Subject: Overload clutch for conveyor and packaging drives

We build conveyors and packaging lines, and a jam now costs us chains and gearboxes. We need an air-engaged torque limiter clutch that sits on the drive shaft and carries the chain sprocket. We expect to take 600 a year, at a middle price.

The trip torque must be adjustable from 50 to 230 N m at the air regulator, with the machine running. Plant air is 6 bar and the relief valve opens at 6.9. Loss of air must disconnect the drive. After a trip the clutch may re-engage in only one position per turn, because our machines are timed. Play between clutch hub and sprocket may be 0.5 degree at most.

The shaft is 28.575 mm with a 6.35 mm key. It passes right through and cannot be drilled. Our sprockets are 38 mm thick, with an 88 mm bore that takes a 19 mm long spigot, and six 5/16-24 x 2 inch screws on a 103 mm circle. Chain pull reaches 3 kN, 10 mm from the mounting face. The air hose ends in G1/4. Our trip switch has two M3 screws 20 mm apart and needs 3 mm of movement; it operates our dump valve.

The body must fit a 145 mm round guard. With the sprocket and its screws, the clutch may take up 170 mm of shaft. Parts that stand still may reach 105 mm from the shaft centre. One fitter must be able to lift it, so 10 kg at most.

Most shafts turn at 300 rpm, a few at 1,500. We overhaul yearly, after about 4,000 hours. The air is dusty, at 5 to 80 °C.

The maker should be a normal power transmission shop: turning, milling, gear cutting, grinding, sheet metal and welding in house, with castings, forgings, heat treatment, springs, mouldings and plating from suppliers.

# The design

**What the clutch has to survive**

The normal case is 6 bar. The pressure case is 6.9 bar. The torque case is 6.9 bar with poor grease, because friction raises the trip point. The chain adds 3 kN sideways. Once tripped, the shaft keeps turning inside a stopped sprocket until the drive stops.

**Letting go and finding the same tooth again**

1. *Balls in detents, not friction discs.* With the thrust chosen below, one dry disc face at 49 mm radius and a friction of 0.3 holds 3,540 N x 0.3 x 0.049 m = 52 N m. That means five faces for 230 N m, and discs lose the timing. Balls climbing out of conical detents carry the torque and keep the position.

2. *Five balls, unevenly spaced.* Five even gaps would engage five times a turn. One ball would engage once but tilt the ring. The 16 mm balls stand on a 98 mm circle at 0, 72, 126, 234 and 270 degrees. At any wrong angle at least three stand on the flat face, at most 162 degrees apart, so the ring stays square until all five drop in.

3. *90 degree detents.* Each wall stands at 45 degrees. The ball touches it 1.3 mm below the face, clear of the rounded rim. The ring slides on a spline, whose friction also resists the trip and has to be counted.

**Bringing air to a shaft that cannot be drilled**

4. *A stationary annular cylinder.* A rotary union on the shaft end would need a drilled shaft. Instead, piston and cylinder stand still on bearings round the hub, and the hose screws into the cylinder.

5. *The cylinder moves, the piston stays.* The cylinder pushes the drive ring through a large bearing. The thrust returns through balls, flange and flange bearings to one retaining ring on the hub, and through piston and piston bearing to the other. None of it reaches the shaft. Piston bearing and large bearing turn under this thrust whenever the clutch drives. A deep-groove 6009 in the piston would last (21/4.25)³ = 121 million turns, only 1,340 hours at 1,500 rpm, so both are angular contact bearings. Air and springs load them the same way, so one row of balls is enough.

6. *Seal diameters of 120 and 83 mm.* The piston's 75 mm bearing and a 4 mm wall fix the inner one. The area is pi/4 x (120² - 83²) = 5,900 mm², which gives 3,540 N at 6 bar. Springs take off 335 N and seal drag, estimated at 90 N, resists the trip, so 3,295 N holds the ring in. At a friction of 0.1 it trips at 3,295 x 0.049 / (tan 39.3° - 0.1 x 49/24.7) = 260 N m. A 110 mm bore would give only about 175 N m.

7. *Poor grease sets the strength.* At 6.9 bar and a friction of 0.15 the same sum gives about 425 N m. The balls then press the flange endwise with 425 / 0.049 x tan 36.5° = 6.4 kN, more than the air alone, because spline friction also holds the ring in. The hub's thinnest wall, 3.7 mm between keyway corner and ring groove, then sees a mean of 425,000 / (2 x 990 mm² enclosed x 3.7 mm) = 58 MPa in shear.

**Falling open when the air goes**

8. *Ten small springs inside the drive ring.* They give 230 N disengaged and 335 N engaged. Seal drag may reach an estimated 250 N after standing, so the engaged force still frees the ring. The springs are long and thin, so a headed pin inside each stops it buckling.

9. *A 70 mm bearing on the drive ring.* Between the 54.6 mm spline and the 70 mm neck, the 4.5 mm spring holes leave walls of 1.2 mm inside and 1.8 mm outside at the undercut. A 65 mm neck with the same undercut would leave 0.5 mm for both together.

10. *A 4.5 mm stroke.* The balls enter the ring by 3.6 mm and clear it by 0.9 mm when vented.

**Carrying the sprocket**

11. *Two bearings side by side in the flange.* Their centres are 16 mm apart. The chain line lies 20.5 mm from the inner one, so the outer bearing takes 3 kN x 20.5/16 = 3.8 kN. A single bearing would have to resist the tilt alone.

12. *Balls seated in the flange itself.* Their widest section lies 1.3 mm inside hardened pockets, so the flange takes the torque. A thin plate only stops them falling out.

13. *A lip over the gap.* The gap between flange and cylinder closes from 11 to 6.5 mm and would pinch a finger. So the flange has an 8 mm lip, 134 mm across, that reaches over it. Vented, 3 mm stay open, too little for a fingertip. With air on, the cylinder stands 1.5 mm inside the lip, with 0.75 mm of room all round. The lip stays 12 mm from the port's axis, clear of the hose fitting.

**Materials and making at 600 a year**

Batches on CNC lathes suit this volume; forging dies would not pay.

- Hub: heat-treated 42CrMo4 bar, hobbed, broached and ground. The spline roots stand above the journals, so the hob runs out freely.
- Drive ring: 16MnCr5, broached through, with its face case-hardened and ground. It is blackened.
- Drive flange: C45 hollow bar. The ball pockets are induction-hardened and jig-ground.
- Cylinder and piston: C45 hollow bar, with the cylinder bore honed and the piston neck ground to Ra 0.4 for the O-rings. Both have 1.2 mm lead-in chamfers.
- Backing plate: C45, turned with a step that touches only the bearing's inner ring.
- Ball seat and anti-rotation clip: S355 sheet, laser-cut, so no press tool is needed.
- Stiffener pins: C10C wire, cold-headed; 6,000 a year suit it.
- Return springs: spring steel wire, coiled to size with closed ends.
- Bought: two sealed 6009 bearings, sealed angular contact bearings 7009 and 71914 with 25 degrees of contact, balls, retaining rings, nitrile O-rings with back-up rings, rotary seal, dowel and screws. Nitrile suits 80 °C.

**Order of assembly**

1. Grease the balls, lay them in the flange and screw down the ball seat. Bond in two bearings and fit the retaining ring.
2. Bond the 7009 into the piston, with the wide face of its outer ring against the shoulder; fit its retaining ring, back-up ring and O-ring.
3. Press the dowel into the cylinder and fit its seals. Add the large bearing, again with the wide face of its outer ring against the shoulder, the drive ring and rotary seal, then the piston, springs and pins.
4. Slide the backing plate on the hub, press on the flange and fit the upper hub ring.
5. Line up the index detent with the keyway and mesh the spline by hand. It is nearly 20 mm in mesh before the piston bearing starts to press. Press home on that bearing's inner ring, because a push on the piston would force the bearing apart, and fit the lower hub ring.
6. Fit clip, set screws and mounting screws.
7. On the machine, tighten the sprocket-end set screws before the sprocket goes on; its bore covers them.

**Check against the brief**

- Torque 50 to 230 N m: 50 is met by calculation, at about 1.5 bar. A friction of 0.1 gives 260 N m at 6 bar, but at 0.08 the top is 233 N m, or 227 without the estimated seal drag, so 230 isn't shown. The friction has to be tested; if it is that low, the cylinder bore must grow. The regulator can be turned with the machine running, as the cylinder stands still.
- Disconnects without air: met by calculation, 335 N against an estimated 250 N to break the seals loose, then at least 230 N against 90 N of sliding drag; to be tested after long standing.
- One position per turn: met, as three balls or more hold the ring out elsewhere.
- Pressure 6.9 bar: met by calculation for strength, with 0.69 x 60 / 4.5 = 9 MPa in the cylinder wall and (6,400 + 335) / 165 = 41 MPa on the upper hub ring's groove, springs included. Yield is about 275 MPa for the cylinder and 650 for the hub. Tightness is to be tested.
- Chain pull 3 kN: met by calculation. With the 6.4 kN thrust of a poorly greased trip, the outer flange bearing sees 0.6 x 3.8 + 0.5 x 6.4 = 5.5 kN, against a static catalogue rating of about 15 kN. Its rings do not turn on each other while the clutch drives, so the circling chain pull may fret their tracks; an endurance run must show it.
- Play 0.5 degree: met on nominal sizes. Spline 0.12/26.25 and pockets 0.05/49 add up to 0.32 degree, leaving 0.08 mm at the spline for tolerances, which are still to be set.
- Shaft, sprocket and hose: met, with a keyed bore, 87.98 mm pilot, six threads and a G1/4 port.
- Switch: met. Two slots 20 mm apart take it, and the pin moves at least 3.6 mm in a trip.
- Guard 145 mm: met, 134 mm. Shaft length 170 mm: met, 152 mm from the hub's end to the screw heads on the sprocket. Stationary reach 105 mm: met by the clutch itself, 92.6 mm at the pin. The hose end has 41.5 mm beyond its seat and the switch 34 mm beyond the clip; the buyer must say whether they fit.
- Mass 10 kg: met, under 8.6 kg.
- 4,000 hours: met by calculation for the thrust bearings. At 1,500 rpm they are 4,000 x 60 x 1,500 = 360 million turns. With 25 degrees of contact the axial factor is 0.87, so the piston bearing counts 0.87 x 3.54 = 3.08 kN. With a catalogue rating of about 23 kN it lasts (23/3.08)³ = 416 million turns. That is 4,600 hours at 1,500 rpm and 23,000 at 300, at full pressure. The make bought must be rated at 22 kN or more. The large bearing carries the same thrust and is rated higher. Both cost more than deep-groove bearings.
- 1,500 rpm after a trip: to be tested. The rotary seal's lip then rubs at 9.4 m/s.
- Dust and 80 °C: to be tested. The drive ring's three open vents let dust in to the balls and need filters.
- Middle price: not costed.
- Normal shop: met, except that honing, jig-grinding and cold-heading must be bought in.

Weak spots still open:

- Trip torque follows the grease. At 6 bar it runs from 233 N m at a friction of 0.08 to 365 at 0.15, and near 0.28 the clutch would lock. It must never run dry. Year-old grease has to be measured, and the buyer asked what his gearboxes stand.
- Until the air is dumped, the balls hammer the ring at an estimated 3,000 MPa or more. The switch and a fast dump valve are essential. The wear until the valve opens must be worked out from its response time, which the buyer has to give.
- A ball resting on its retaining lip drops about 0.5 mm, which leaves under 0.4 mm to the vented ring. If the summed tolerances use that up, the stroke must be longer.

design.py (build123d, millimetres) builds the pieces and their assembly, and ends with product, the parts list, where each made piece names the folder of its shop programs. Its other words: bodies: what moves as one, the first standing still; joins: how the copies of a body hold; joints: a tree, each at 0 in the pose drawn; flexible: thin and springy; stops: copies that meet at the end of a range; loops: pins that close a linkage; springs: their two ends; order: each copy with the way it comes from, and how far; show: about six seconds of the product at work; stands: false if it is held, hung or bolted down; mounted: what a wall, door or bench holds; along: threaded on before the wire is fixed; part_of: the larger machine; yearly: how many are made in a year; spec: the ratings, loads, sizes and flows of such a product.

FILE: design.py
"""Air-engaged ball-detent torque limiter: 1-1/8 inch bore, 260 N m at 6 bar."""
from collections import namedtuple
from math import acos, cos, dist, pi, radians, sin, tan

from build123d import *

# Bought parts
Bearing = namedtuple("Bearing", "bore outside width land lip rim")  # land: inner ring; lip, rim: its seals
SMALL, LARGE = Bearing(45, 75, 16, 54.6, 52.6, 67), Bearing(70, 100, 16, 79.7, 77.5, 93)  # 6009-2RS and 7009, 71914
SEAL_SEAT, SEAL_T = 1.3, 1
Circlip = namedtuple("Circlip", "groove_d groove_w t free_r offset lug_r lug_from lug_to ramp_to eye_r eye_at")  # angles from the gap
HUB_CLIP = Circlip(42.5, 1.85, 1.75, 24.9, -1, 28, 5.5, 16, 27, 24.6, 12)  # DIN 471, 45
BORE_CLIP = Circlip(78, 2.65, 2.5, 34.2, 1.3, 31.6, 13, 28, 34, 35.1, 20.5)  # DIN 472, 75
Thread = namedtuple("Thread", "d pitch drill")
UNF, M3, M5 = Thread(7.94, 1.058, 6.9), Thread(3, 0.5, 2.5), Thread(5, 0.8, 4.2)  # UNF: 5/16-24
PORT = Thread(13.16, 1.337, 11.8)
BOLT_L, BOLT_THREAD, BOLT_IN, SET_L = 50.8, 28.6, 8.5, 7.9
DOWEL_D, DOWEL_L, DOWEL_IN = 6.35, 38.1, 10
BIG_O_RING, SMALL_O_RING, CORD, GLAND_W, GLAND_DEEP = 115, 83, 2.5, 4.6, 2.22  # O-rings, squeezed 11% in their grooves
BACKUP_W, BACKUP_T = 2.1, 1.3  # the back-up rings stand clear of the sliding faces
TIGHT, BOND = 0.01, 0.02  # bearing seats: k5 journals, H7 housings
EDGE, END_EDGE, LEAD_IN, ROOT_R = 0.5, 0.8, 1.2, 0.8
FLARE = 2 * LEAD_IN * tan(radians(30))  # lead-ins for the seals, on the diameter

# Hub
HUB_L, BORE, KEY_W, KEY_TOP = 136, 28.59, 6.38, 17.25  # 1-1/8 inch H7 with a 1/4 inch keyway, ANSI B17.1
JOURNAL, SET_FROM_END = SMALL.bore + TIGHT, 6.35  # the lower end repeats the upper
HUB_END = SMALL.bore - 0.1  # the bearings slip over the ends, so the spline is in mesh before the press starts
SPLINE_Z, SPLINE_L = 35, 45
MODULE, TEETH, PRESSURE_ANGLE, SHIFT, BACKLASH = 1.75, 30, 20, -0.5, 0.12
SPLINE_D, SPLINE_ROOT = MODULE * (TEETH + 2 * SHIFT + 2), MODULE * (TEETH + 2 * SHIFT - 2.5)
BACKING_L, BACKING_D, BACKING_T, BACKING_NECK, BACKING_BORE = 8, 67, 5, 51, 45.1

# Drive flange, from the end of its skirt
BODY_D, BODY_L, MOUNT_D, MOUNT_H, PILOT_D, FLANGE_L = 129, 33, 114, 46.5, 87.98, 65.5  # pilot 88 h8
BOLT_CIRCLE, BOLTS, BOLT_TAP, BOLT_DRILL, BOLT_SINK = 103, 6, 14.5, 18, 8.8
SKIRT_BORE, SKIRT_L, SHOULDER_BORE = 120, 18.5, 69
COVER_D, COVER_BORE, COVER_L, COVER_SEAT = 134, 130.5, 8, 4  # a lip that keeps fingers out of the gap to the cylinder
HOUSING = SMALL.outside + BOND

# Balls and ball seat. The five gaps differ by steps of 18 degrees: the balls match the detents once a turn,
# and at every other angle no two neighbours drop together, so three or more stand round the axis and hold the ring square
BALL_D, BALL_CIRCLE, BALL_ANGLES = 16, 98, (0, 72, 126, 234, 270)
SEAT_D, SEAT_T, BALL_PROUD, BALL_HOLE, BALL_LIP, LIP_T = 118, 2.5, 4.2, 16.5, 15.2, 1
POCKET_D, POCKET_ANGLE, POCKET_RELIEF, POCKET_RELIEF_DEEP = BALL_D + 0.05, 118, 4, 10.5  # each ball is free to turn
POCKET_APEX = BALL_D / 2 - BALL_PROUD - SEAT_T + BALL_D / 2 / sin(radians(POCKET_ANGLE / 2))
SEAT_SCREW_L, SEAT_HEAD, SEAT_SINK, SEAT_HOLE, SEAT_TAP, SEAT_DRILL = 8, 6.72, 6.8, 3.4, 7, 9
SEAT_CIRCLE, SEAT_RELIEF = 86, 2  # the seat screws' threads start under the flange's hardened skin
SEAT_SCREW_ANGLES = [(a + b) / 2 for a, b in zip(BALL_ANGLES, (*BALL_ANGLES[1:], 360))]

# Drive ring, from its bearing shoulder. 59 cm2 at 6 bar, less 335 N of springs, plus 90 N of seal drag, hold it in with 3295 N.
# Greased, at a friction of 0.1 on detents and spline, it trips at 3295 N x 49 mm / (tan(45 - 5.7) - 0.1 x 49 / 24.7) = 260 N m
RING_D, RING_T, PAD_D, PAD_H, NECK_D, NECK_L = 118.5, 10.5, 76, 1, LARGE.bore + TIGHT, 19.5
RING_MINOR, RING_MAJOR, NECK_RELIEF_D = 50, 54.6, 69.6
RIM_GROOVE_D, RIM_GROOVE_H, RIM_GROOVE_W, LIP_SEAL_H, LIP_TIGHT = 114, 4, 3.6, 3.2, 0.3  # the rotary seal
DETENT_ANGLE, DETENT_BLEND, ENGAGED, STROKE, DETENT_DEEP, DETENT_DRILL = 90, 2.5, 3.6, 4.5, 6, 5
DETENT_D = 2 * (BALL_D / 2 / sin(radians(DETENT_ANGLE / 2)) - BALL_D / 2 + ENGAGED) * tan(radians(DETENT_ANGLE / 2))
VENT_D, VENT_CIRCLE, VENTS, VENT_AT = 2, 82, 3, 90  # they let the room behind the rotary seal breathe
SPRINGS, SPRING_CIRCLE, SPRING_HOLE, SPRING_DEEP = 10, 61.5, 4.5, 25
SPRING_D, SPRING_WIRE, SPRING_COILS, SPRING_FREE = 4.3, 0.75, 31, 43  # 230 N vented, 335 N engaged; 1 bar gives 590 N
PIN_D, PIN_L, PIN_HEAD_T, PIN_POINT = 2.5, 25, 1, 0.3

# Cylinder, from its open end
CYLINDER_BODY_L, DOWEL_H, DOWEL_HOLE, DOWEL_SINK = 37.5, 20.5, 6.33, 7  # reamed 0.02 under the dowel
DOWEL_ANGLES, PORT_ANGLE = (0, 90), -90  # the anti-rotation pin and the hole for a switch dowel
CYLINDER_L, NOSE_D, RELIEF_D, RELIEF = 48.5, 108, 94, 0.5
BIG_BORE, BIG_BORE_L, SMALL_BORE, GLAND_LAND = 120, 14.3, 83.4, 1.5
PORT_H, PORT_SEAT_D, PORT_SEAT_DEEP, PORT_SINK, PORT_TAP, PORT_DRILL, DUCT_D, DUCT_R = 24, 21, 1, 13.6, 12.5, 15, 6, 50

# Piston, from its outer face, and the anti-rotation clip
PISTON_L, PISTON_HEAD_L, STOP_D, STOP_H, PISTON_PLAY = 28.5, 14, 89, 0.8, 0.4
PISTON_D, PISTON_NECK = BIG_BORE - PISTON_PLAY, SMALL_BORE - PISTON_PLAY
CLIP_T, CLIP_W, CLIP_TOE, CLIP_R, CLIP_H, CLIP_BEND, CLIP_CORNER = 2.5, 30, 38.5, 68.5, 31, 4, 3
CLIP_SLOT, CLIP_SLOT_H, CLIP_LEAD, CLIP_HOLE = 6.7, 19, 1, 5.5
SWITCH_SLOT, SWITCH_SLOT_H, SWITCH_ADJUST, SWITCH_PITCH = 3.4, 15, 6, 20  # for the M3 screws of the trip switch
CLIP_SCREWS, CLIP_SCREW_L, CLIP_TAP, CLIP_DRILL = [(46, -6), (46, 6)], 8, 7.4, 9.4

# Heights over the hub's lower end
PISTON_Z, FLANGE_Z = 11, 60
PISTON_BEARING_Z = SPLINE_Z - SMALL.width
BACKING_Z = SPLINE_Z + SPLINE_L
FLANGE_BEARING_Z = BACKING_Z + BACKING_L
TOP_CLIP_Z = FLANGE_BEARING_Z + 2 * SMALL.width
SEAT_Z = FLANGE_Z + SKIRT_L - SEAT_T
BALL_Z = SEAT_Z - BALL_PROUD + BALL_D / 2
RING_Z = SEAT_Z - BALL_PROUD + ENGAGED - STROKE - RING_T
CYLINDER_Z = PISTON_Z + PISTON_HEAD_L + STOP_H - BIG_BORE_L
SPRING_Z = RING_Z + RING_T - SPRING_DEEP
SPRING_FITTED = BACKING_Z - PIN_HEAD_T - SPRING_Z

KEY_AT, BOLT_AT, DOWEL_AT, HUB_CLIP_AT, BORE_CLIP_AT = 107, 30, 163, -49, 6

# Turned outlines, outside and bore, each from the lower face up: (diameter, height) or (diameter, height, chamfer)
HUB = ([(HUB_END, 0, END_EDGE), (HUB_END, PISTON_BEARING_Z - HUB_CLIP.t), (JOURNAL, PISTON_BEARING_Z), (JOURNAL, SPLINE_Z),
        (SPLINE_D, SPLINE_Z, END_EDGE), (SPLINE_D, BACKING_Z, END_EDGE),
        (JOURNAL, BACKING_Z), (JOURNAL, TOP_CLIP_Z), (HUB_END, TOP_CLIP_Z + HUB_CLIP.t), (HUB_END, HUB_L, END_EDGE)],
       [(BORE, 0, EDGE), (BORE, HUB_L, EDGE)])
BACKING = ([(BACKING_D, 0, EDGE), (BACKING_D, BACKING_T, EDGE), (BACKING_NECK, BACKING_T), (BACKING_NECK, BACKING_L, EDGE)],
           [(BACKING_BORE, 0, EDGE), (BACKING_BORE, BACKING_L, EDGE)])
FLANGE_SHOULDER_H = FLANGE_BEARING_Z - FLANGE_Z
FLANGE = ([(COVER_D, -COVER_L, EDGE), (COVER_D, COVER_SEAT, EDGE), (BODY_D, COVER_SEAT),
           (BODY_D, BODY_L, EDGE), (MOUNT_D, BODY_L), (MOUNT_D, MOUNT_H, EDGE),
           (PILOT_D, MOUNT_H), (PILOT_D, FLANGE_L, END_EDGE)],
          [(COVER_BORE, -COVER_L, EDGE), (COVER_BORE, 0),
           (SKIRT_BORE + FLARE, 0), (SKIRT_BORE, LEAD_IN), (SKIRT_BORE, SKIRT_L), (SHOULDER_BORE, SKIRT_L, EDGE),
           (SHOULDER_BORE, FLANGE_SHOULDER_H), (HOUSING, FLANGE_SHOULDER_H), (HOUSING, FLANGE_L, EDGE)])
RING = ([(NECK_D, -NECK_L, END_EDGE), (NECK_D, 0), (PAD_D, 0), (PAD_D, PAD_H), (RING_D, PAD_H, EDGE), (RING_D, RING_T, 1)],
        [(RING_MINOR, -NECK_L, EDGE), (RING_MINOR, RING_T, EDGE)])
CYLINDER_SHOULDER_H = RING_Z - LARGE.width - CYLINDER_Z
CYLINDER = ([(BODY_D, 0, END_EDGE), (BODY_D, CYLINDER_BODY_L, END_EDGE), (NOSE_D, CYLINDER_BODY_L), (NOSE_D, CYLINDER_L, EDGE)],
            [(BIG_BORE + FLARE, 0), (BIG_BORE, LEAD_IN), (BIG_BORE, BIG_BORE_L), (SMALL_BORE, BIG_BORE_L, EDGE),
             (SMALL_BORE, CYLINDER_SHOULDER_H - RELIEF), (RELIEF_D, CYLINDER_SHOULDER_H - RELIEF), (RELIEF_D, CYLINDER_SHOULDER_H),
             (LARGE.outside + BOND, CYLINDER_SHOULDER_H), (LARGE.outside + BOND, CYLINDER_L, EDGE)])
PISTON_SHOULDER_H = SPLINE_Z - PISTON_Z
PISTON = ([(PISTON_D, 0, EDGE), (PISTON_D, PISTON_HEAD_L, EDGE), (STOP_D, PISTON_HEAD_L), (STOP_D, PISTON_HEAD_L + STOP_H),
           (PISTON_NECK, PISTON_HEAD_L + STOP_H), (PISTON_NECK, PISTON_L - LEAD_IN), (PISTON_NECK - FLARE, PISTON_L)],
          [(HOUSING, 0, EDGE), (HOUSING, PISTON_SHOULDER_H), (SHOULDER_BORE, PISTON_SHOULDER_H), (SHOULDER_BORE, PISTON_L, EDGE)])

# Grooves: the diameters of mouth and floor, the height of the lower flank, the width
Groove = namedtuple("Groove", "mouth floor z width")
HUB_GROOVES = [Groove(JOURNAL, HUB_CLIP.groove_d, z, HUB_CLIP.groove_w) for z in (PISTON_BEARING_Z - HUB_CLIP.groove_w, TOP_CLIP_Z)]
FLANGE_GROOVE = Groove(HOUSING, BORE_CLIP.groove_d, TOP_CLIP_Z - FLANGE_Z, BORE_CLIP.groove_w)
PISTON_GROOVE = Groove(HOUSING, BORE_CLIP.groove_d, PISTON_BEARING_Z - BORE_CLIP.groove_w - PISTON_Z, BORE_CLIP.groove_w)
PISTON_GLAND = Groove(PISTON_D, BIG_BORE - 2 * GLAND_DEEP, PISTON_HEAD_L - GLAND_LAND - GLAND_W, GLAND_W)
CYLINDER_GLAND = Groove(SMALL_BORE, PISTON_NECK + 2 * GLAND_DEEP, BIG_BORE_L + GLAND_LAND, GLAND_W)
RIM_GROOVE = Groove(RING_D, RIM_GROOVE_D, RIM_GROOVE_H, RIM_GROOVE_W)
ON_FACE, UNDER_FACE = (Align.CENTER, Align.CENTER, Align.MIN), (Align.CENTER, Align.CENTER, Align.MAX)


def polar(r, degrees):
    return r * cos(radians(degrees)), r * sin(radians(degrees))


def chamfered(outside, bore):
    """The outside and the bore as (radius, height) points, with their chamfers cut."""
    corners = outside + bore[::-1]
    points = [(c[0] / 2, c[1]) for c in corners]
    cut = [[tuple(a + (b - a) * c[2] / dist(p, q) for a, b in zip(p, q)) for q in (points[i - 1], points[(i + 1) % len(points)])]
           if len(c) == 3 else [p] for i, (c, p) in enumerate(zip(corners, points))]
    return sum(cut[:len(outside)], []), sum(cut[len(outside):], [])[::-1]


def turned(outline, *grooves):
    outside, bore = chamfered(*outline)
    with BuildPart() as body:
        with BuildSketch(Plane.XZ):
            Polygon(*outside, *bore[::-1], align=None)
            for g in grooves:
                with Locations(((g.mouth + g.floor) / 4, g.z + g.width / 2)):
                    Rectangle(abs(g.mouth - g.floor) / 2, g.width, mode=Mode.SUBTRACT)
        revolve()
    return body.part


def circles(d):
    """The round edges of this diameter on the piece being built."""
    return edges().filter_by(GeomType.CIRCLE).filter_by(lambda e: abs(2 * e.radius - d) < 0.001)


def point_length(d, angle=140):
    return d / 2 / tan(radians(angle / 2))


def drilled(d, depth, tap=0, tap_depth=0, sink=0, angle=140):
    """The room of a blind hole under z = 0, with its drill point, thread and countersink."""
    with BuildPart() as hole:
        with BuildSketch(Plane.XZ):
            Polygon((0, 0), (0, -depth - point_length(d, angle)), (d / 2, -depth), (d / 2, 0), align=None)
            if tap:
                Rectangle(tap / 2, tap_depth, align=(Align.MIN, Align.MAX))
            if sink:
                Polygon((0, 0), (0, -sink / 2), (sink / 2, 0), align=None)
        revolve()
    return hole.part


def detent():
    """The room of a detent under z = 0: a cone that runs out into the face in a radius, over a relief hole."""
    with BuildPart() as room:
        with BuildSketch(Plane.XZ) as side:
            Polygon((0, -point_length(DETENT_D, DETENT_ANGLE)), (DETENT_D / 2, 0), (DETENT_D, 0), (0, DETENT_D), align=None)
            fillet(side.vertices().sort_by_distance((DETENT_D / 2, 0))[0], DETENT_BLEND)
        revolve()
        add(drilled(DETENT_DRILL, DETENT_DEEP))
    return room.part


def radial(angle, d, z):
    """The plane of a radial hole's mouth, looking outward."""
    return Plane((*polar(d / 2, angle), z), x_dir=(0, 0, 1), z_dir=(*polar(1, angle), 0))


def spline_flanks(minor, major, thinner=0):
    """Five points on each flank of the involute spline, anticlockwise; a gap lies on +x."""
    base = MODULE * TEETH / 2 * cos(radians(PRESSURE_ANGLE))
    thickness = MODULE * (pi / 2 + 2 * SHIFT * tan(radians(PRESSURE_ANGLE))) - thinner
    def involute(a): return tan(a) - a
    def half(r): return (thickness / MODULE / TEETH + involute(radians(PRESSURE_ANGLE)) - involute(acos(min(1, base / r)))) * 180 / pi
    radii = [(minor + (major - minor) * i / 4) / 2 for i in range(5)]
    return [[polar(r, (tooth + 0.5) * 360 / TEETH + side * half(r)) for r in radii[::-side]] for tooth in range(TEETH) for side in (-1, 1)]


def spline_section(minor, major, thinner=0):
    flanks = spline_flanks(minor, major, thinner)
    with BuildSketch() as section:
        with BuildLine():
            for flank, following in zip(flanks, flanks[1:] + flanks[:1]):
                Spline(*flank)
                RadiusArc(flank[-1], following[0], -dist(flank[-1], (0, 0)))
        make_face()
    return section.sketch


SET_SCREW_PLACES = [(angle, z) for z in (SET_FROM_END, HUB_L - SET_FROM_END) for angle in (0, -90)]
BALL_PLACES = [polar(BALL_CIRCLE / 2, a) for a in BALL_ANGLES]
SEAT_SCREW_PLACES = [polar(SEAT_CIRCLE / 2, a) for a in SEAT_SCREW_ANGLES]
BOLT_PLACES = [polar(BOLT_CIRCLE / 2, BOLT_AT - KEY_AT + i * 360 / BOLTS) for i in range(BOLTS)]
VENT_PLACES = [polar(VENT_CIRCLE / 2, VENT_AT + i * 360 / VENTS) for i in range(VENTS)]
SPRING_PLACES = [polar(SPRING_CIRCLE / 2, i * 360 / SPRINGS) for i in range(SPRINGS)]


def make_hub():
    with BuildPart() as hub:
        add(turned(HUB, *HUB_GROOVES))
        with BuildSketch(Plane.XY.offset(SPLINE_Z)):
            Circle(SPLINE_D)
            add(spline_section(SPLINE_ROOT, SPLINE_D + 1, BACKLASH), mode=Mode.SUBTRACT)
        extrude(amount=SPLINE_L, mode=Mode.SUBTRACT)
        Box(KEY_TOP, KEY_W, HUB_L, align=(Align.MIN, Align.CENTER, Align.MIN), mode=Mode.SUBTRACT)
        with Locations(*[radial(angle, JOURNAL, z) for angle, z in SET_SCREW_PLACES]):
            Hole(UNF.d / 2, JOURNAL / 4)
    return hub.part


def make_backing_plate():
    return turned(BACKING)


def make_drive_flange():
    with BuildPart() as flange:
        add(turned(FLANGE, FLANGE_GROOVE))
        fillet(circles(SKIRT_BORE).sort_by(Axis.Z)[-1], ROOT_R)
        with Locations(*[(x, y, MOUNT_H) for x, y in BOLT_PLACES]):
            add(drilled(UNF.drill, BOLT_DRILL, UNF.d, BOLT_TAP, BOLT_SINK), mode=Mode.SUBTRACT)
        with Locations(*[Location((x, y, SKIRT_L), (180, 0, 0)) for x, y in BALL_PLACES]):
            add(drilled(POCKET_D, POCKET_APEX - point_length(POCKET_D, POCKET_ANGLE), angle=POCKET_ANGLE), mode=Mode.SUBTRACT)
            add(drilled(POCKET_RELIEF, POCKET_RELIEF_DEEP), mode=Mode.SUBTRACT)
        with Locations(*[Location((x, y, SKIRT_L), (180, 0, 0)) for x, y in SEAT_SCREW_PLACES]):
            add(drilled(M3.drill, SEAT_DRILL, M3.d, SEAT_TAP), mode=Mode.SUBTRACT)
            add(drilled(SEAT_HOLE, SEAT_RELIEF), mode=Mode.SUBTRACT)
    return flange.part


def make_ball_seat():
    """Its lips keep the balls in the flange's pockets; it carries no torque."""
    with BuildPart() as seat:
        with BuildSketch():
            Circle(SEAT_D / 2)
            Circle(SHOULDER_BORE / 2, mode=Mode.SUBTRACT)
            with Locations(*BALL_PLACES):
                Circle(BALL_LIP / 2, mode=Mode.SUBTRACT)
        extrude(amount=SEAT_T)
        with Locations(*[(x, y, SEAT_T) for x, y in BALL_PLACES]):
            add(drilled(BALL_HOLE, SEAT_T - LIP_T), mode=Mode.SUBTRACT)
        with Locations(*[Location((x, y, 0), (180, 0, 0)) for x, y in SEAT_SCREW_PLACES]):
            CounterSinkHole(SEAT_HOLE / 2, SEAT_SINK / 2, counter_sink_angle=90)
    return seat.part


def make_drive_ring():
    with BuildPart() as ring:
        add(turned(RING, RIM_GROOVE))
        fillet(circles(RIM_GROOVE_D) + circles(PAD_D).sort_by(Axis.Z)[-1:], ROOT_R)
        with Locations((0, 0, -ROOT_R)):
            Torus(NECK_RELIEF_D / 2 + ROOT_R, ROOT_R, mode=Mode.SUBTRACT)
        extrude(spline_section(RING_MINOR - 0.2, RING_MAJOR), NECK_L, both=True, mode=Mode.SUBTRACT)
        with Locations(*[(x, y, RING_T) for x, y in SPRING_PLACES]):
            Hole(SPRING_HOLE / 2, SPRING_DEEP)
        with Locations(*VENT_PLACES):
            Hole(VENT_D / 2)
        with Locations(*[(x, y, RING_T) for x, y in BALL_PLACES]):
            add(detent(), mode=Mode.SUBTRACT)
    return ring.part


def make_cylinder():
    with BuildPart() as cylinder:
        add(turned(CYLINDER, CYLINDER_GLAND))
        with Locations(*[radial(angle, BODY_D, DOWEL_H) for angle in DOWEL_ANGLES]):
            add(drilled(DOWEL_HOLE, DOWEL_IN, sink=DOWEL_SINK), mode=Mode.SUBTRACT)
        with Locations(radial(PORT_ANGLE, BODY_D - 2 * PORT_SEAT_DEEP, PORT_H)):
            Cylinder(PORT_SEAT_D / 2, 2 * PORT_SEAT_DEEP, align=ON_FACE, mode=Mode.SUBTRACT)
            add(drilled(PORT.drill, PORT_DRILL, PORT.d, PORT_TAP, PORT_SINK), mode=Mode.SUBTRACT)
        with Locations(Location((*polar(DUCT_R, PORT_ANGLE), BIG_BORE_L), (180, 0, 0))):
            add(drilled(DUCT_D, PORT_H - BIG_BORE_L), mode=Mode.SUBTRACT)
    return cylinder.part


def make_piston():
    with BuildPart() as piston:
        add(turned(PISTON, PISTON_GROOVE, PISTON_GLAND))
        with Locations(*[Location(place, (180, 0, 0)) for place in CLIP_SCREWS]):
            add(drilled(M5.drill, CLIP_DRILL, M5.d, CLIP_TAP), mode=Mode.SUBTRACT)
    return piston.part


def make_clip():
    """Its foot lies under the piston's face, and its fork straddles the pin. The user's switch screws to it, senses the pin and dumps the air."""
    with BuildPart() as clip:
        with BuildSketch(Plane.XZ) as side:
            Polygon((CLIP_TOE, -CLIP_T), (CLIP_R + CLIP_T, -CLIP_T), (CLIP_R + CLIP_T, CLIP_H), (CLIP_R, CLIP_H), (CLIP_R, 0), (CLIP_TOE, 0), align=None)
            fillet(side.vertices().sort_by_distance((CLIP_R, 0))[0], CLIP_BEND)
            fillet(side.vertices().sort_by_distance((CLIP_R + CLIP_T, -CLIP_T))[0], CLIP_BEND + CLIP_T)
        extrude(amount=CLIP_W / 2, both=True)
        fillet(clip.edges().filter_by(Axis.X).group_by(Axis.Z)[-1] + clip.edges().filter_by(Axis.Z).group_by(Axis.X)[0], CLIP_CORNER)
        with BuildSketch(Plane.YZ.offset(CLIP_R)):
            with Locations((0, CLIP_H)):
                SlotCenterToCenter(2 * (CLIP_H - CLIP_SLOT_H), CLIP_SLOT, rotation=90)
            with Locations((-SWITCH_PITCH / 2, SWITCH_SLOT_H), (SWITCH_PITCH / 2, SWITCH_SLOT_H)):
                SlotCenterToCenter(SWITCH_ADJUST, SWITCH_SLOT, rotation=90)
        extrude(amount=CLIP_T, mode=Mode.SUBTRACT)
        chamfer(clip.edges().filter_by(Axis.X).sort_by_distance((CLIP_R, 0, CLIP_H))[:2], CLIP_LEAD)
        with Locations(*CLIP_SCREWS):
            Hole(CLIP_HOLE / 2, CLIP_T)
    return clip.part


def make_spring():
    with BuildPart() as spring:
        Cylinder(SPRING_D / 2, SPRING_FITTED, align=ON_FACE)
        Hole(SPRING_D / 2 - SPRING_WIRE)
    return spring.part


def make_stiffener_pin():
    with BuildPart() as pin:
        Cylinder(SPRING_D / 2, PIN_HEAD_T, align=ON_FACE)
        Cylinder(PIN_D / 2, PIN_L, align=UNDER_FACE)
        chamfer(pin.edges().sort_by(Axis.Z)[0], PIN_POINT)
    return pin.part


# Bought parts
def make_inner_ring(b):
    top = b.width - SEAL_SEAT
    return turned(([(b.lip, 0), (b.lip, SEAL_SEAT), (b.land, SEAL_SEAT), (b.land, top), (b.lip, top), (b.lip, b.width)],
                   [(b.bore, 0, END_EDGE), (b.bore, b.width, END_EDGE)]))


def make_outer_ring(b):
    top, inside = b.width - SEAL_SEAT, b.land + 0.5
    return turned(([(b.outside, 0, END_EDGE), (b.outside, b.width, END_EDGE)],
                   [(b.rim, 0), (b.rim, SEAL_SEAT), (inside, SEAL_SEAT), (inside, top), (b.rim, top), (b.rim, b.width)]),
                  *[Groove(b.rim, b.rim + 2, z, SEAL_T) for z in (SEAL_SEAT - SEAL_T, top)])


def make_bearing_seal(b):
    """A dished rubber disc whose rim sits in a groove of the outer ring."""
    return turned(([(b.rim + 2, 0), (b.rim + 2, SEAL_T), (b.rim - 3, SEAL_T), (b.rim - 4, SEAL_T - 0.3), (b.lip + 4, SEAL_T - 0.3), (b.lip + 3, SEAL_T)],
                   [(b.lip, 0), (b.lip, SEAL_T)]))


def make_circlip(c):
    """An eccentric ring, open toward +x, with two pierced lugs."""
    seat, back = c.groove_d / 2, (c.offset - c.free_r, 0)
    root, lug_end, lug_start = Vector(c.offset, 0) + polar(c.free_r, c.ramp_to), polar(c.lug_r, c.lug_to), polar(c.lug_r, c.lug_from)
    with BuildPart() as ring:
        with BuildSketch():
            with BuildLine():
                ThreePointArc(polar(seat, c.lug_from), (0, seat), (-seat, 0))
                Line((-seat, 0), back)
                ThreePointArc(back, (c.offset, c.free_r), root)
                Line(root, lug_end)
                RadiusArc(lug_end, lug_start, c.lug_r)
                Line(lug_start, polar(seat, c.lug_from))
            make_face()
            fillet([vertices().sort_by_distance(p)[0] for p in (root, lug_end, lug_start)], 1)
            with Locations(polar(c.eye_r, c.eye_at)):
                Circle(1.5, mode=Mode.SUBTRACT)
            mirror(about=Plane.XZ)
        extrude(amount=c.t)
    return ring.part


def make_o_ring(bore):
    with BuildPart() as ring:
        Torus((bore + CORD) / 2, CORD / 2)
    return ring.part


def make_backup_ring(inside):
    outside = inside + 2 * BACKUP_W
    return turned(([(outside, 0), (outside, BACKUP_T)], [(inside, 0), (inside, BACKUP_T)]))


def make_rotary_seal():
    """Its back is toward the flange; a thin, greased outer lip wipes the skirt's ground bore."""
    d, h, lip = RIM_GROOVE_D, LIP_SEAL_H, SKIRT_BORE + LIP_TIGHT
    return turned(([(d + 2.4, 0), (d + 2.4, 2.2), (d + 3.6, 2.2), (lip - 1, 0.1), (lip, 0.4), (d + 4, h)], [(d, 0, EDGE), (d, h, EDGE)]))


def cut_socket(z, across_flats, depth):
    with BuildSketch(Plane.XY.offset(z)) as socket:
        RegularPolygon(across_flats / 2, 6, major_radius=False)
    extrude(socket.sketch, -depth, mode=Mode.SUBTRACT)


def make_mounting_screw():
    """ASME B18.3 socket head cap screw with a knurled head."""
    head_d, head_h, knurl_h = 11.9, 7.9, 5.5
    with BuildPart() as screw:
        Cylinder(head_d / 2, head_h, align=ON_FACE)
        fillet(screw.edges().sort_by(Axis.Z)[-1], 0.9)
        with BuildSketch():
            with PolarLocations(head_d / 2, 40):
                Rectangle(0.4, 0.4, rotation=45)
        extrude(amount=knurl_h, mode=Mode.SUBTRACT)
        Cylinder(UNF.d / 2, BOLT_L, align=UNDER_FACE)
        chamfer(screw.edges().sort_by(Axis.Z)[0], 0.6)
        cut_socket(head_h, 6.35, 4)
    return screw.part


def make_set_screw():
    with BuildPart() as screw:
        Cylinder(UNF.d / 2, SET_L, align=UNDER_FACE)
        chamfer(screw.edges().sort_by(Axis.Z)[0], 1.6)
        chamfer(screw.edges().sort_by(Axis.Z)[-1], 0.6)
        cut_socket(0, 3.97, 4)
    return screw.part


def make_seat_screw():
    with BuildPart() as screw:
        Cone(M3.d / 2, SEAT_HEAD / 2, (SEAT_HEAD - M3.d) / 2, align=UNDER_FACE)
        Cylinder(M3.d / 2, SEAT_SCREW_L, align=UNDER_FACE)
        cut_socket(0, 2, 1.1)
    return screw.part


def make_clip_screw():
    with BuildPart() as screw:
        Cylinder(4.75, 2.75, align=ON_FACE)
        fillet(screw.edges().sort_by(Axis.Z)[-1], 2.3)
        Cylinder(M5.d / 2, CLIP_SCREW_L, align=UNDER_FACE)
        cut_socket(2.75, 3, 1.6)
    return screw.part


def make_ball():
    with BuildPart() as ball:
        Sphere(BALL_D / 2)
    return ball.part


def make_dowel():
    with BuildPart() as dowel:
        Cylinder(DOWEL_D / 2, DOWEL_L, align=ON_FACE)
        chamfer(dowel.edges().filter_by(GeomType.CIRCLE), EDGE)
    return dowel.part


def at(z, angle=0):
    return Location((0, 0, z), (0, 0, angle))


FLIP = Rot(180, 0, 0)
BEARING_HEIGHTS = (FLANGE_BEARING_Z, FLANGE_BEARING_Z + SMALL.width)
LARGE_Z = RING_Z - LARGE.width
BOLT_Z = FLANGE_Z + MOUNT_H - BOLT_IN + BOLT_L
O_RING_ROOM = GLAND_W - BACKUP_T

if __name__ == "__main__":
    inner, outer, seal, large_seal = make_inner_ring(SMALL), make_outer_ring(SMALL), make_bearing_seal(SMALL), make_bearing_seal(LARGE)
    piston_seal = make_bearing_seal(SMALL)
    ball, spring, pin, hub_circlip, bore_circlip = make_ball(), make_spring(), make_stiffener_pin(), make_circlip(HUB_CLIP), make_circlip(BORE_CLIP)
    bolt, set_screw, seat_screw, clip_screw = make_mounting_screw(), make_set_screw(), make_seat_screw(), make_clip_screw()
    assembly = Compound(children=[
        at(0, KEY_AT) * make_hub(),  # Hub-1
        at(BACKING_Z) * make_backing_plate(),  # Backing plate-1
        at(FLANGE_Z, KEY_AT) * make_drive_flange(),  # Drive flange-1
        at(SEAT_Z, KEY_AT) * make_ball_seat(),  # Ball seat-1
        at(RING_Z, KEY_AT) * make_drive_ring(),  # Drive ring-1
        at(CYLINDER_Z, DOWEL_AT) * make_cylinder(),  # Cylinder-1
        at(PISTON_Z, DOWEL_AT) * make_piston(),  # Piston-1
        at(PISTON_Z, DOWEL_AT) * make_clip(),  # Anti-rotation clip-1
        *[at(SPRING_Z, KEY_AT) * Pos(p) * spring for p in SPRING_PLACES],  # Return spring
        *[at(BACKING_Z - PIN_HEAD_T, KEY_AT) * Pos(p) * pin for p in SPRING_PLACES],  # Stiffener pin
        *[at(BALL_Z, KEY_AT) * Pos(p) * ball for p in BALL_PLACES],  # Ball
        *[at(z) * inner for z in BEARING_HEIGHTS],  # Bearing inner ring
        *[at(z) * outer for z in BEARING_HEIGHTS],  # Bearing outer ring
        *[place * seal for z in BEARING_HEIGHTS for place in (at(z + SEAL_SEAT) * FLIP, at(z + SMALL.width - SEAL_SEAT))],  # Bearing seal
        at(PISTON_BEARING_Z) * make_inner_ring(SMALL),  # Piston bearing inner ring-1
        at(PISTON_BEARING_Z) * make_outer_ring(SMALL),  # Piston bearing outer ring-1
        *[place * piston_seal for place in (at(PISTON_BEARING_Z + SEAL_SEAT) * FLIP, at(SPLINE_Z - SEAL_SEAT))],  # Piston bearing seal
        at(LARGE_Z) * make_inner_ring(LARGE),  # Large bearing inner ring-1
        at(LARGE_Z) * make_outer_ring(LARGE),  # Large bearing outer ring-1
        *[place * large_seal for place in (at(LARGE_Z + SEAL_SEAT) * FLIP, at(RING_Z - SEAL_SEAT))],  # Large bearing seal
        *[at(z, HUB_CLIP_AT) * hub_circlip for z in (PISTON_BEARING_Z - HUB_CLIP.t, TOP_CLIP_Z)],  # External retaining ring
        *[at(z, BORE_CLIP_AT) * bore_circlip for z in (PISTON_BEARING_Z - BORE_CLIP.t, TOP_CLIP_Z)],  # Internal retaining ring
        at(PISTON_Z + PISTON_GLAND.z + BACKUP_T + O_RING_ROOM / 2) * make_o_ring(BIG_O_RING),  # Large O-ring-1
        at(PISTON_Z + PISTON_GLAND.z) * make_backup_ring(PISTON_GLAND.floor),  # Large back-up ring-1
        at(CYLINDER_Z + CYLINDER_GLAND.z + O_RING_ROOM / 2) * make_o_ring(SMALL_O_RING),  # Small O-ring-1
        at(CYLINDER_Z + CYLINDER_GLAND.z + O_RING_ROOM) * make_backup_ring(CYLINDER_GLAND.floor - 2 * BACKUP_W),  # Small back-up ring-1
        at(RING_Z + RIM_GROOVE_H + (RIM_GROOVE_W - LIP_SEAL_H) / 2) * make_rotary_seal(),  # Rotary seal-1
        radial(DOWEL_AT, BODY_D - 2 * DOWEL_IN, CYLINDER_Z + DOWEL_H) * make_dowel(),  # Anti-rotation pin-1
        *[at(SEAT_Z + (SEAT_SINK - SEAT_HEAD) / 2, KEY_AT) * Pos(p) * FLIP * seat_screw for p in SEAT_SCREW_PLACES],  # Seat screw
        *[at(PISTON_Z - CLIP_T, DOWEL_AT) * Pos(p) * FLIP * clip_screw for p in CLIP_SCREWS],  # Clip screw
        *[radial(KEY_AT + a, 2 * (KEY_TOP + SET_L), z) * set_screw for a, z in SET_SCREW_PLACES],  # Set screw
        *[at(BOLT_Z, KEY_AT) * Pos(p) * bolt for p in BOLT_PLACES],  # Mounting screw
    ])


def copies(name, *numbers):
    return [f"{name}-{n}" for n in numbers]


def every(name, count):
    return copies(name, *range(1, count + 1))


def outer_side(n):
    return [f"Bearing outer ring-{n}", *copies("Bearing seal", 2 * n - 1, 2 * n)]


def put(names, way, travel):
    return {"put": names, "from": way, "travel": travel}


def male(start, end):
    return [{"male": True, "d": UNF.d, "pitch": UNF.pitch, "from": [0, 0, -start], "to": [0, 0, -end]}]


UP, DOWN, BLACK = [0, 0, 1], [0, 0, -1], "blackened steel"
SMALL_BEARING = "sealed ball bearing 6009-2RS"
# the wide faces of their outer rings stand against the shoulders of piston and cylinder
PISTON_BEARING = "sealed angular contact ball bearing 7009, 25 degrees"
LARGE_BEARING = "sealed angular contact ball bearing 71914, 25 degrees"
LARGE_OUTER = ["Large bearing outer ring-1", *every("Large bearing seal", 2)]
SPRING_POINTS = [polar(SPRING_CIRCLE / 2, KEY_AT + i * 360 / SPRINGS) for i in range(SPRINGS)]
PORT_WAY = DOWEL_AT + PORT_ANGLE

product = {
    "name": "Air-engaged torque limiter clutch",
    "yearly": 600,
    "pieces": {
        "Hub": {"folder": "hub", "material": "alloy steel 42CrMo4", "finish": BLACK},
        "Backing plate": {"folder": "backing_plate", "material": "steel C45", "finish": BLACK},
        "Drive flange": {"folder": "drive_flange", "material": "steel C45", "finish": BLACK},
        "Ball seat": {"folder": "ball_seat", "material": "structural steel S355", "finish": BLACK},
        "Drive ring": {"folder": "drive_ring", "material": "case-hardening steel 16MnCr5", "finish": BLACK},
        "Cylinder": {"folder": "cylinder", "material": "steel C45", "finish": BLACK},
        "Piston": {"folder": "piston", "material": "steel C45", "finish": BLACK},
        "Anti-rotation clip": {"folder": "clip", "material": "structural steel S355", "finish": "zinc steel"},
        "Return spring": {"folder": "spring", "material": "spring steel", "finish": "steel"},  # music wire
        "Stiffener pin": {"folder": "stiffener_pin", "material": "cold-heading steel C10C", "finish": "steel"},
        "Ball": {"bought": f"BALL {BALL_D}"},
        "Bearing inner ring": {"bought": SMALL_BEARING, "finish": "steel"},
        "Bearing outer ring": {"bought": SMALL_BEARING, "finish": "steel"},
        "Bearing seal": {"bought": SMALL_BEARING, "finish": "black rubber"},
        "Piston bearing inner ring": {"bought": PISTON_BEARING, "finish": "steel"},
        "Piston bearing outer ring": {"bought": PISTON_BEARING, "finish": "steel"},
        "Piston bearing seal": {"bought": PISTON_BEARING, "finish": "black rubber"},
        "Large bearing inner ring": {"bought": LARGE_BEARING, "finish": "steel"},
        "Large bearing outer ring": {"bought": LARGE_BEARING, "finish": "steel"},
        "Large bearing seal": {"bought": LARGE_BEARING, "finish": "black rubber"},
        "External retaining ring": {"bought": "circlip DIN 471 45 x 1.75", "material": "spring steel", "finish": BLACK, "flexible": True},
        "Internal retaining ring": {"bought": "circlip DIN 472 75 x 2.5", "material": "spring steel", "finish": BLACK, "flexible": True},
        "Large O-ring": {"bought": f"ORING {BIG_O_RING}x{CORD}", "material": "rubber NBR"},
        "Small O-ring": {"bought": f"ORING {SMALL_O_RING}x{CORD}", "material": "rubber NBR"},
        "Large back-up ring": {"bought": f"back-up ring NBR 90 for O-ring {BIG_O_RING}x{CORD}", "material": "rubber NBR", "finish": "black rubber"},
        "Small back-up ring": {"bought": f"back-up ring NBR 90 for O-ring {SMALL_O_RING}x{CORD}", "material": "rubber NBR", "finish": "black rubber"},
        "Rotary seal": {"bought": f"springless rotary seal NBR, outside lip, {RIM_GROOVE_D} x {SKIRT_BORE} x {LIP_SEAL_H}",
                        "material": "rubber NBR", "finish": "black rubber"},
        "Anti-rotation pin": {"bought": "hardened dowel pin ASME B18.8.2 1/4 x 1-1/2 in", "material": "bearing steel 100Cr6", "finish": "steel"},
        "Seat screw": {"bought": f"ISO10642 M3x{SEAT_SCREW_L}", "finish": BLACK},
        "Clip screw": {"bought": f"ISO7380 M5x{CLIP_SCREW_L}", "finish": BLACK},
        "Set screw": {"bought": "socket set screw 5/16-24 x 5/16 in", "material": "alloy steel 42CrMo4", "finish": BLACK, "threads": male(0, SET_L)},
        "Mounting screw": {"bought": "socket head cap screw 5/16-24 x 2 in", "material": "alloy steel 42CrMo4", "finish": BLACK,
                           "threads": male(BOLT_L - BOLT_THREAD, BOLT_L)},
    },
    "bodies": {
        "piston": ["Piston-1"],  # in service the air hose holds the cylinder, and the clip holds the piston to it
        "hub": ["Hub-1", "Backing plate-1", *every("Bearing inner ring", 2), "Piston bearing inner ring-1",
                *every("External retaining ring", 2), *every("Set screw", 4),
                *every("Stiffener pin", SPRINGS), *every("Return spring", SPRINGS)],
        "flange": ["Drive flange-1", "Ball seat-1", *every("Ball", 5), *every("Seat screw", 5), *outer_side(1), *outer_side(2),
                   "Internal retaining ring-2", *every("Mounting screw", BOLTS)],
        "drive ring": ["Drive ring-1", "Large bearing inner ring-1", "Rotary seal-1"],
        "cylinder": ["Cylinder-1", *LARGE_OUTER, "Small O-ring-1", "Small back-up ring-1", "Anti-rotation pin-1"],
    },
    "joins": [
        *[[ring, "Hub-1", "press"] for ring in [*every("Bearing inner ring", 2), "Piston bearing inner ring-1"]],
        ["Large bearing inner ring-1", "Drive ring-1", "press"],
        ["Anti-rotation pin-1", "Cylinder-1", "press"],
        ["Piston bearing outer ring-1", "Piston-1", "glue"],  # retaining compound
        ["Bearing outer ring-1", "Drive flange-1", "glue"],
        ["Bearing outer ring-2", "Drive flange-1", "glue"],
        ["Large bearing outer ring-1", "Cylinder-1", "glue"],
        *[[screw, "Drive flange-1", "glue"] for screw in every("Seat screw", 5)],  # threadlocker
        *[[screw, "Piston-1", "glue"] for screw in every("Clip screw", 2)],
    ],
    "joints": [
        {"name": "shaft", "type": "hinge", "on": "piston", "moves": "hub", "at": [0, 0, PISTON_BEARING_Z], "axis": UP},
        # free only while vented: at the end of "engage" the balls lock it up to the trip torque
        {"name": "slip", "type": "hinge", "on": "hub", "moves": "flange", "at": [0, 0, FLANGE_BEARING_Z], "axis": UP},
        {"name": "engage", "type": "slide", "on": "hub", "moves": "drive ring", "at": [0, 0, RING_Z], "axis": UP, "range": [0, STROKE]},
        {"name": "thrust bearing", "type": "hinge", "on": "drive ring", "moves": "cylinder", "at": [0, 0, LARGE_Z], "axis": UP},
    ],
    "loops": [{"between": ["piston", "cylinder"], "type": "slot", "at": [*polar(CLIP_R + CLIP_T / 2, DOWEL_AT), CYLINDER_Z + DOWEL_H],
               "axis": [*polar(1, DOWEL_AT), 0], "along": UP}],
    "stops": [{"joint": "engage", "at": 0, "between": ["Cylinder-1", "Piston-1"]},
              {"joint": "engage", "at": STROKE, "between": ["Drive ring-1", "Ball-1"]}],  # all five balls seat together
    "springs": [{"copy": name, "from": ["drive ring", [*p, SPRING_Z]], "to": ["hub", [*p, SPRING_Z + SPRING_FITTED]]}
                for name, p in zip(every("Return spring", SPRINGS), SPRING_POINTS)],
    "order": [
        {"group": "flange", "steps": [
            {"put": ["Drive flange-1"]},
            put(every("Ball", 5), DOWN, 30),  # pockets, balls, track and detents take 3 cm3 of lithium EP grease with MoS2
            put(["Ball seat-1"], DOWN, 30),
            put(every("Seat screw", 5), DOWN, 30),
            put(["Bearing inner ring-1", *outer_side(1)], UP, 45),
            put(["Bearing inner ring-2", *outer_side(2)], UP, 30),
            put(["Internal retaining ring-2"], UP, 15)]},
        {"group": "piston", "steps": [
            {"put": ["Piston-1"]},
            put(["Piston bearing inner ring-1", "Piston bearing outer ring-1", *every("Piston bearing seal", 2)], DOWN, 30),
            put(["Internal retaining ring-1"], DOWN, 15),
            put(["Large back-up ring-1"], UP, 25),
            put(["Large O-ring-1"], UP, 25)]},
        {"group": "actuator", "steps": [
            {"put": ["Cylinder-1"]},
            put(["Anti-rotation pin-1"], [*polar(1, DOWEL_AT), 0], 20),
            put(["Small back-up ring-1"], DOWN, 25),
            put(["Small O-ring-1"], DOWN, 25),
            put(["Large bearing inner ring-1", *LARGE_OUTER], UP, 25),
            put(["Drive ring-1"], UP, 30),
            put(["Rotary seal-1"], UP, 15),
            put(["@piston"], DOWN, 35),  # with O-ring grease on both seals
            put(every("Return spring", SPRINGS), UP, 30),
            put(every("Stiffener pin", SPRINGS), UP, 30)]},
        {"put": ["Hub-1"]},
        put(["Backing plate-1"], UP, 70),
        put(["@flange"], UP, 85),
        put(["External retaining ring-2"], UP, 25),
        put(["@actuator"], DOWN, 85),  # MoS2 anti-seize on the spline; meshed by hand, first detent at the keyway, then pressed home on the piston bearing's inner ring
        put(["External retaining ring-1"], DOWN, 25),
        put(["Anti-rotation clip-1"], DOWN, 45),
        put(every("Clip screw", 2), DOWN, 20),
        put(copies("Set screw", 1, 3), [*polar(1, KEY_AT), 0], 15),
        put(copies("Set screw", 2, 4), [*polar(1, KEY_AT - 90), 0], 15),  # all four stay backed off until the shaft and key are in
        put(every("Mounting screw", BOLTS), UP, 45),  # run in by hand; the user tightens them on his sprocket, with threadlocker
    ],
    "show": [
        {"move": {"engage": STROKE}, "seconds": 0.8},  # air on
        {"move": {"shaft": 360}, "seconds": 1.8, "steady": True},  # it drives
        {"move": {"shaft": 363, "slip": -3, "engage": 0}, "seconds": 0.4},  # the load jams, and it trips
        {"move": {"shaft": 720, "slip": -360}, "seconds": 1.8, "steady": True},  # the hub runs on
        {"move": {"engage": STROKE}, "seconds": 0.5},  # reset, one turn later
        {"move": {"shaft": 900}, "seconds": 0.9, "steady": True},
    ],
    "stands": False,
    "mounted": ["Hub-1"],
    "part_of": "conveyor drive",
    "spec": {
        "size": [None, COVER_D, 157], "grams": 8600,
        "mates": [["Hub-1", "keyed hub 1 1/8 in"], ["Drive flange-1", "PCD 103"], ["Cylinder-1", "G1/4 port"]],
        "work": [{"drive": "engage", "by": "fluid", "out": "engage", "travel": STROKE, "newtons": 3000, "rated": round(0.6 * pi / 4 * (BIG_BORE ** 2 - PISTON_NECK ** 2))}],
        "loads": [{"joint": "slip", "newton_metres": 260}, {"in": "Cylinder-1", "bar": 6.9}],
        # the chamber is a dead end: the air leaves by the port it came in at
        "flows": [{"of": "air", "bar": 6.9, "bore": 4, "in": [*polar(BODY_D / 2 - 2, PORT_WAY), CYLINDER_Z + PORT_H],
                   "out": [*polar(DUCT_R, PORT_WAY), CYLINDER_Z + BIG_BORE_L - STOP_H / 2]}],
    },
}
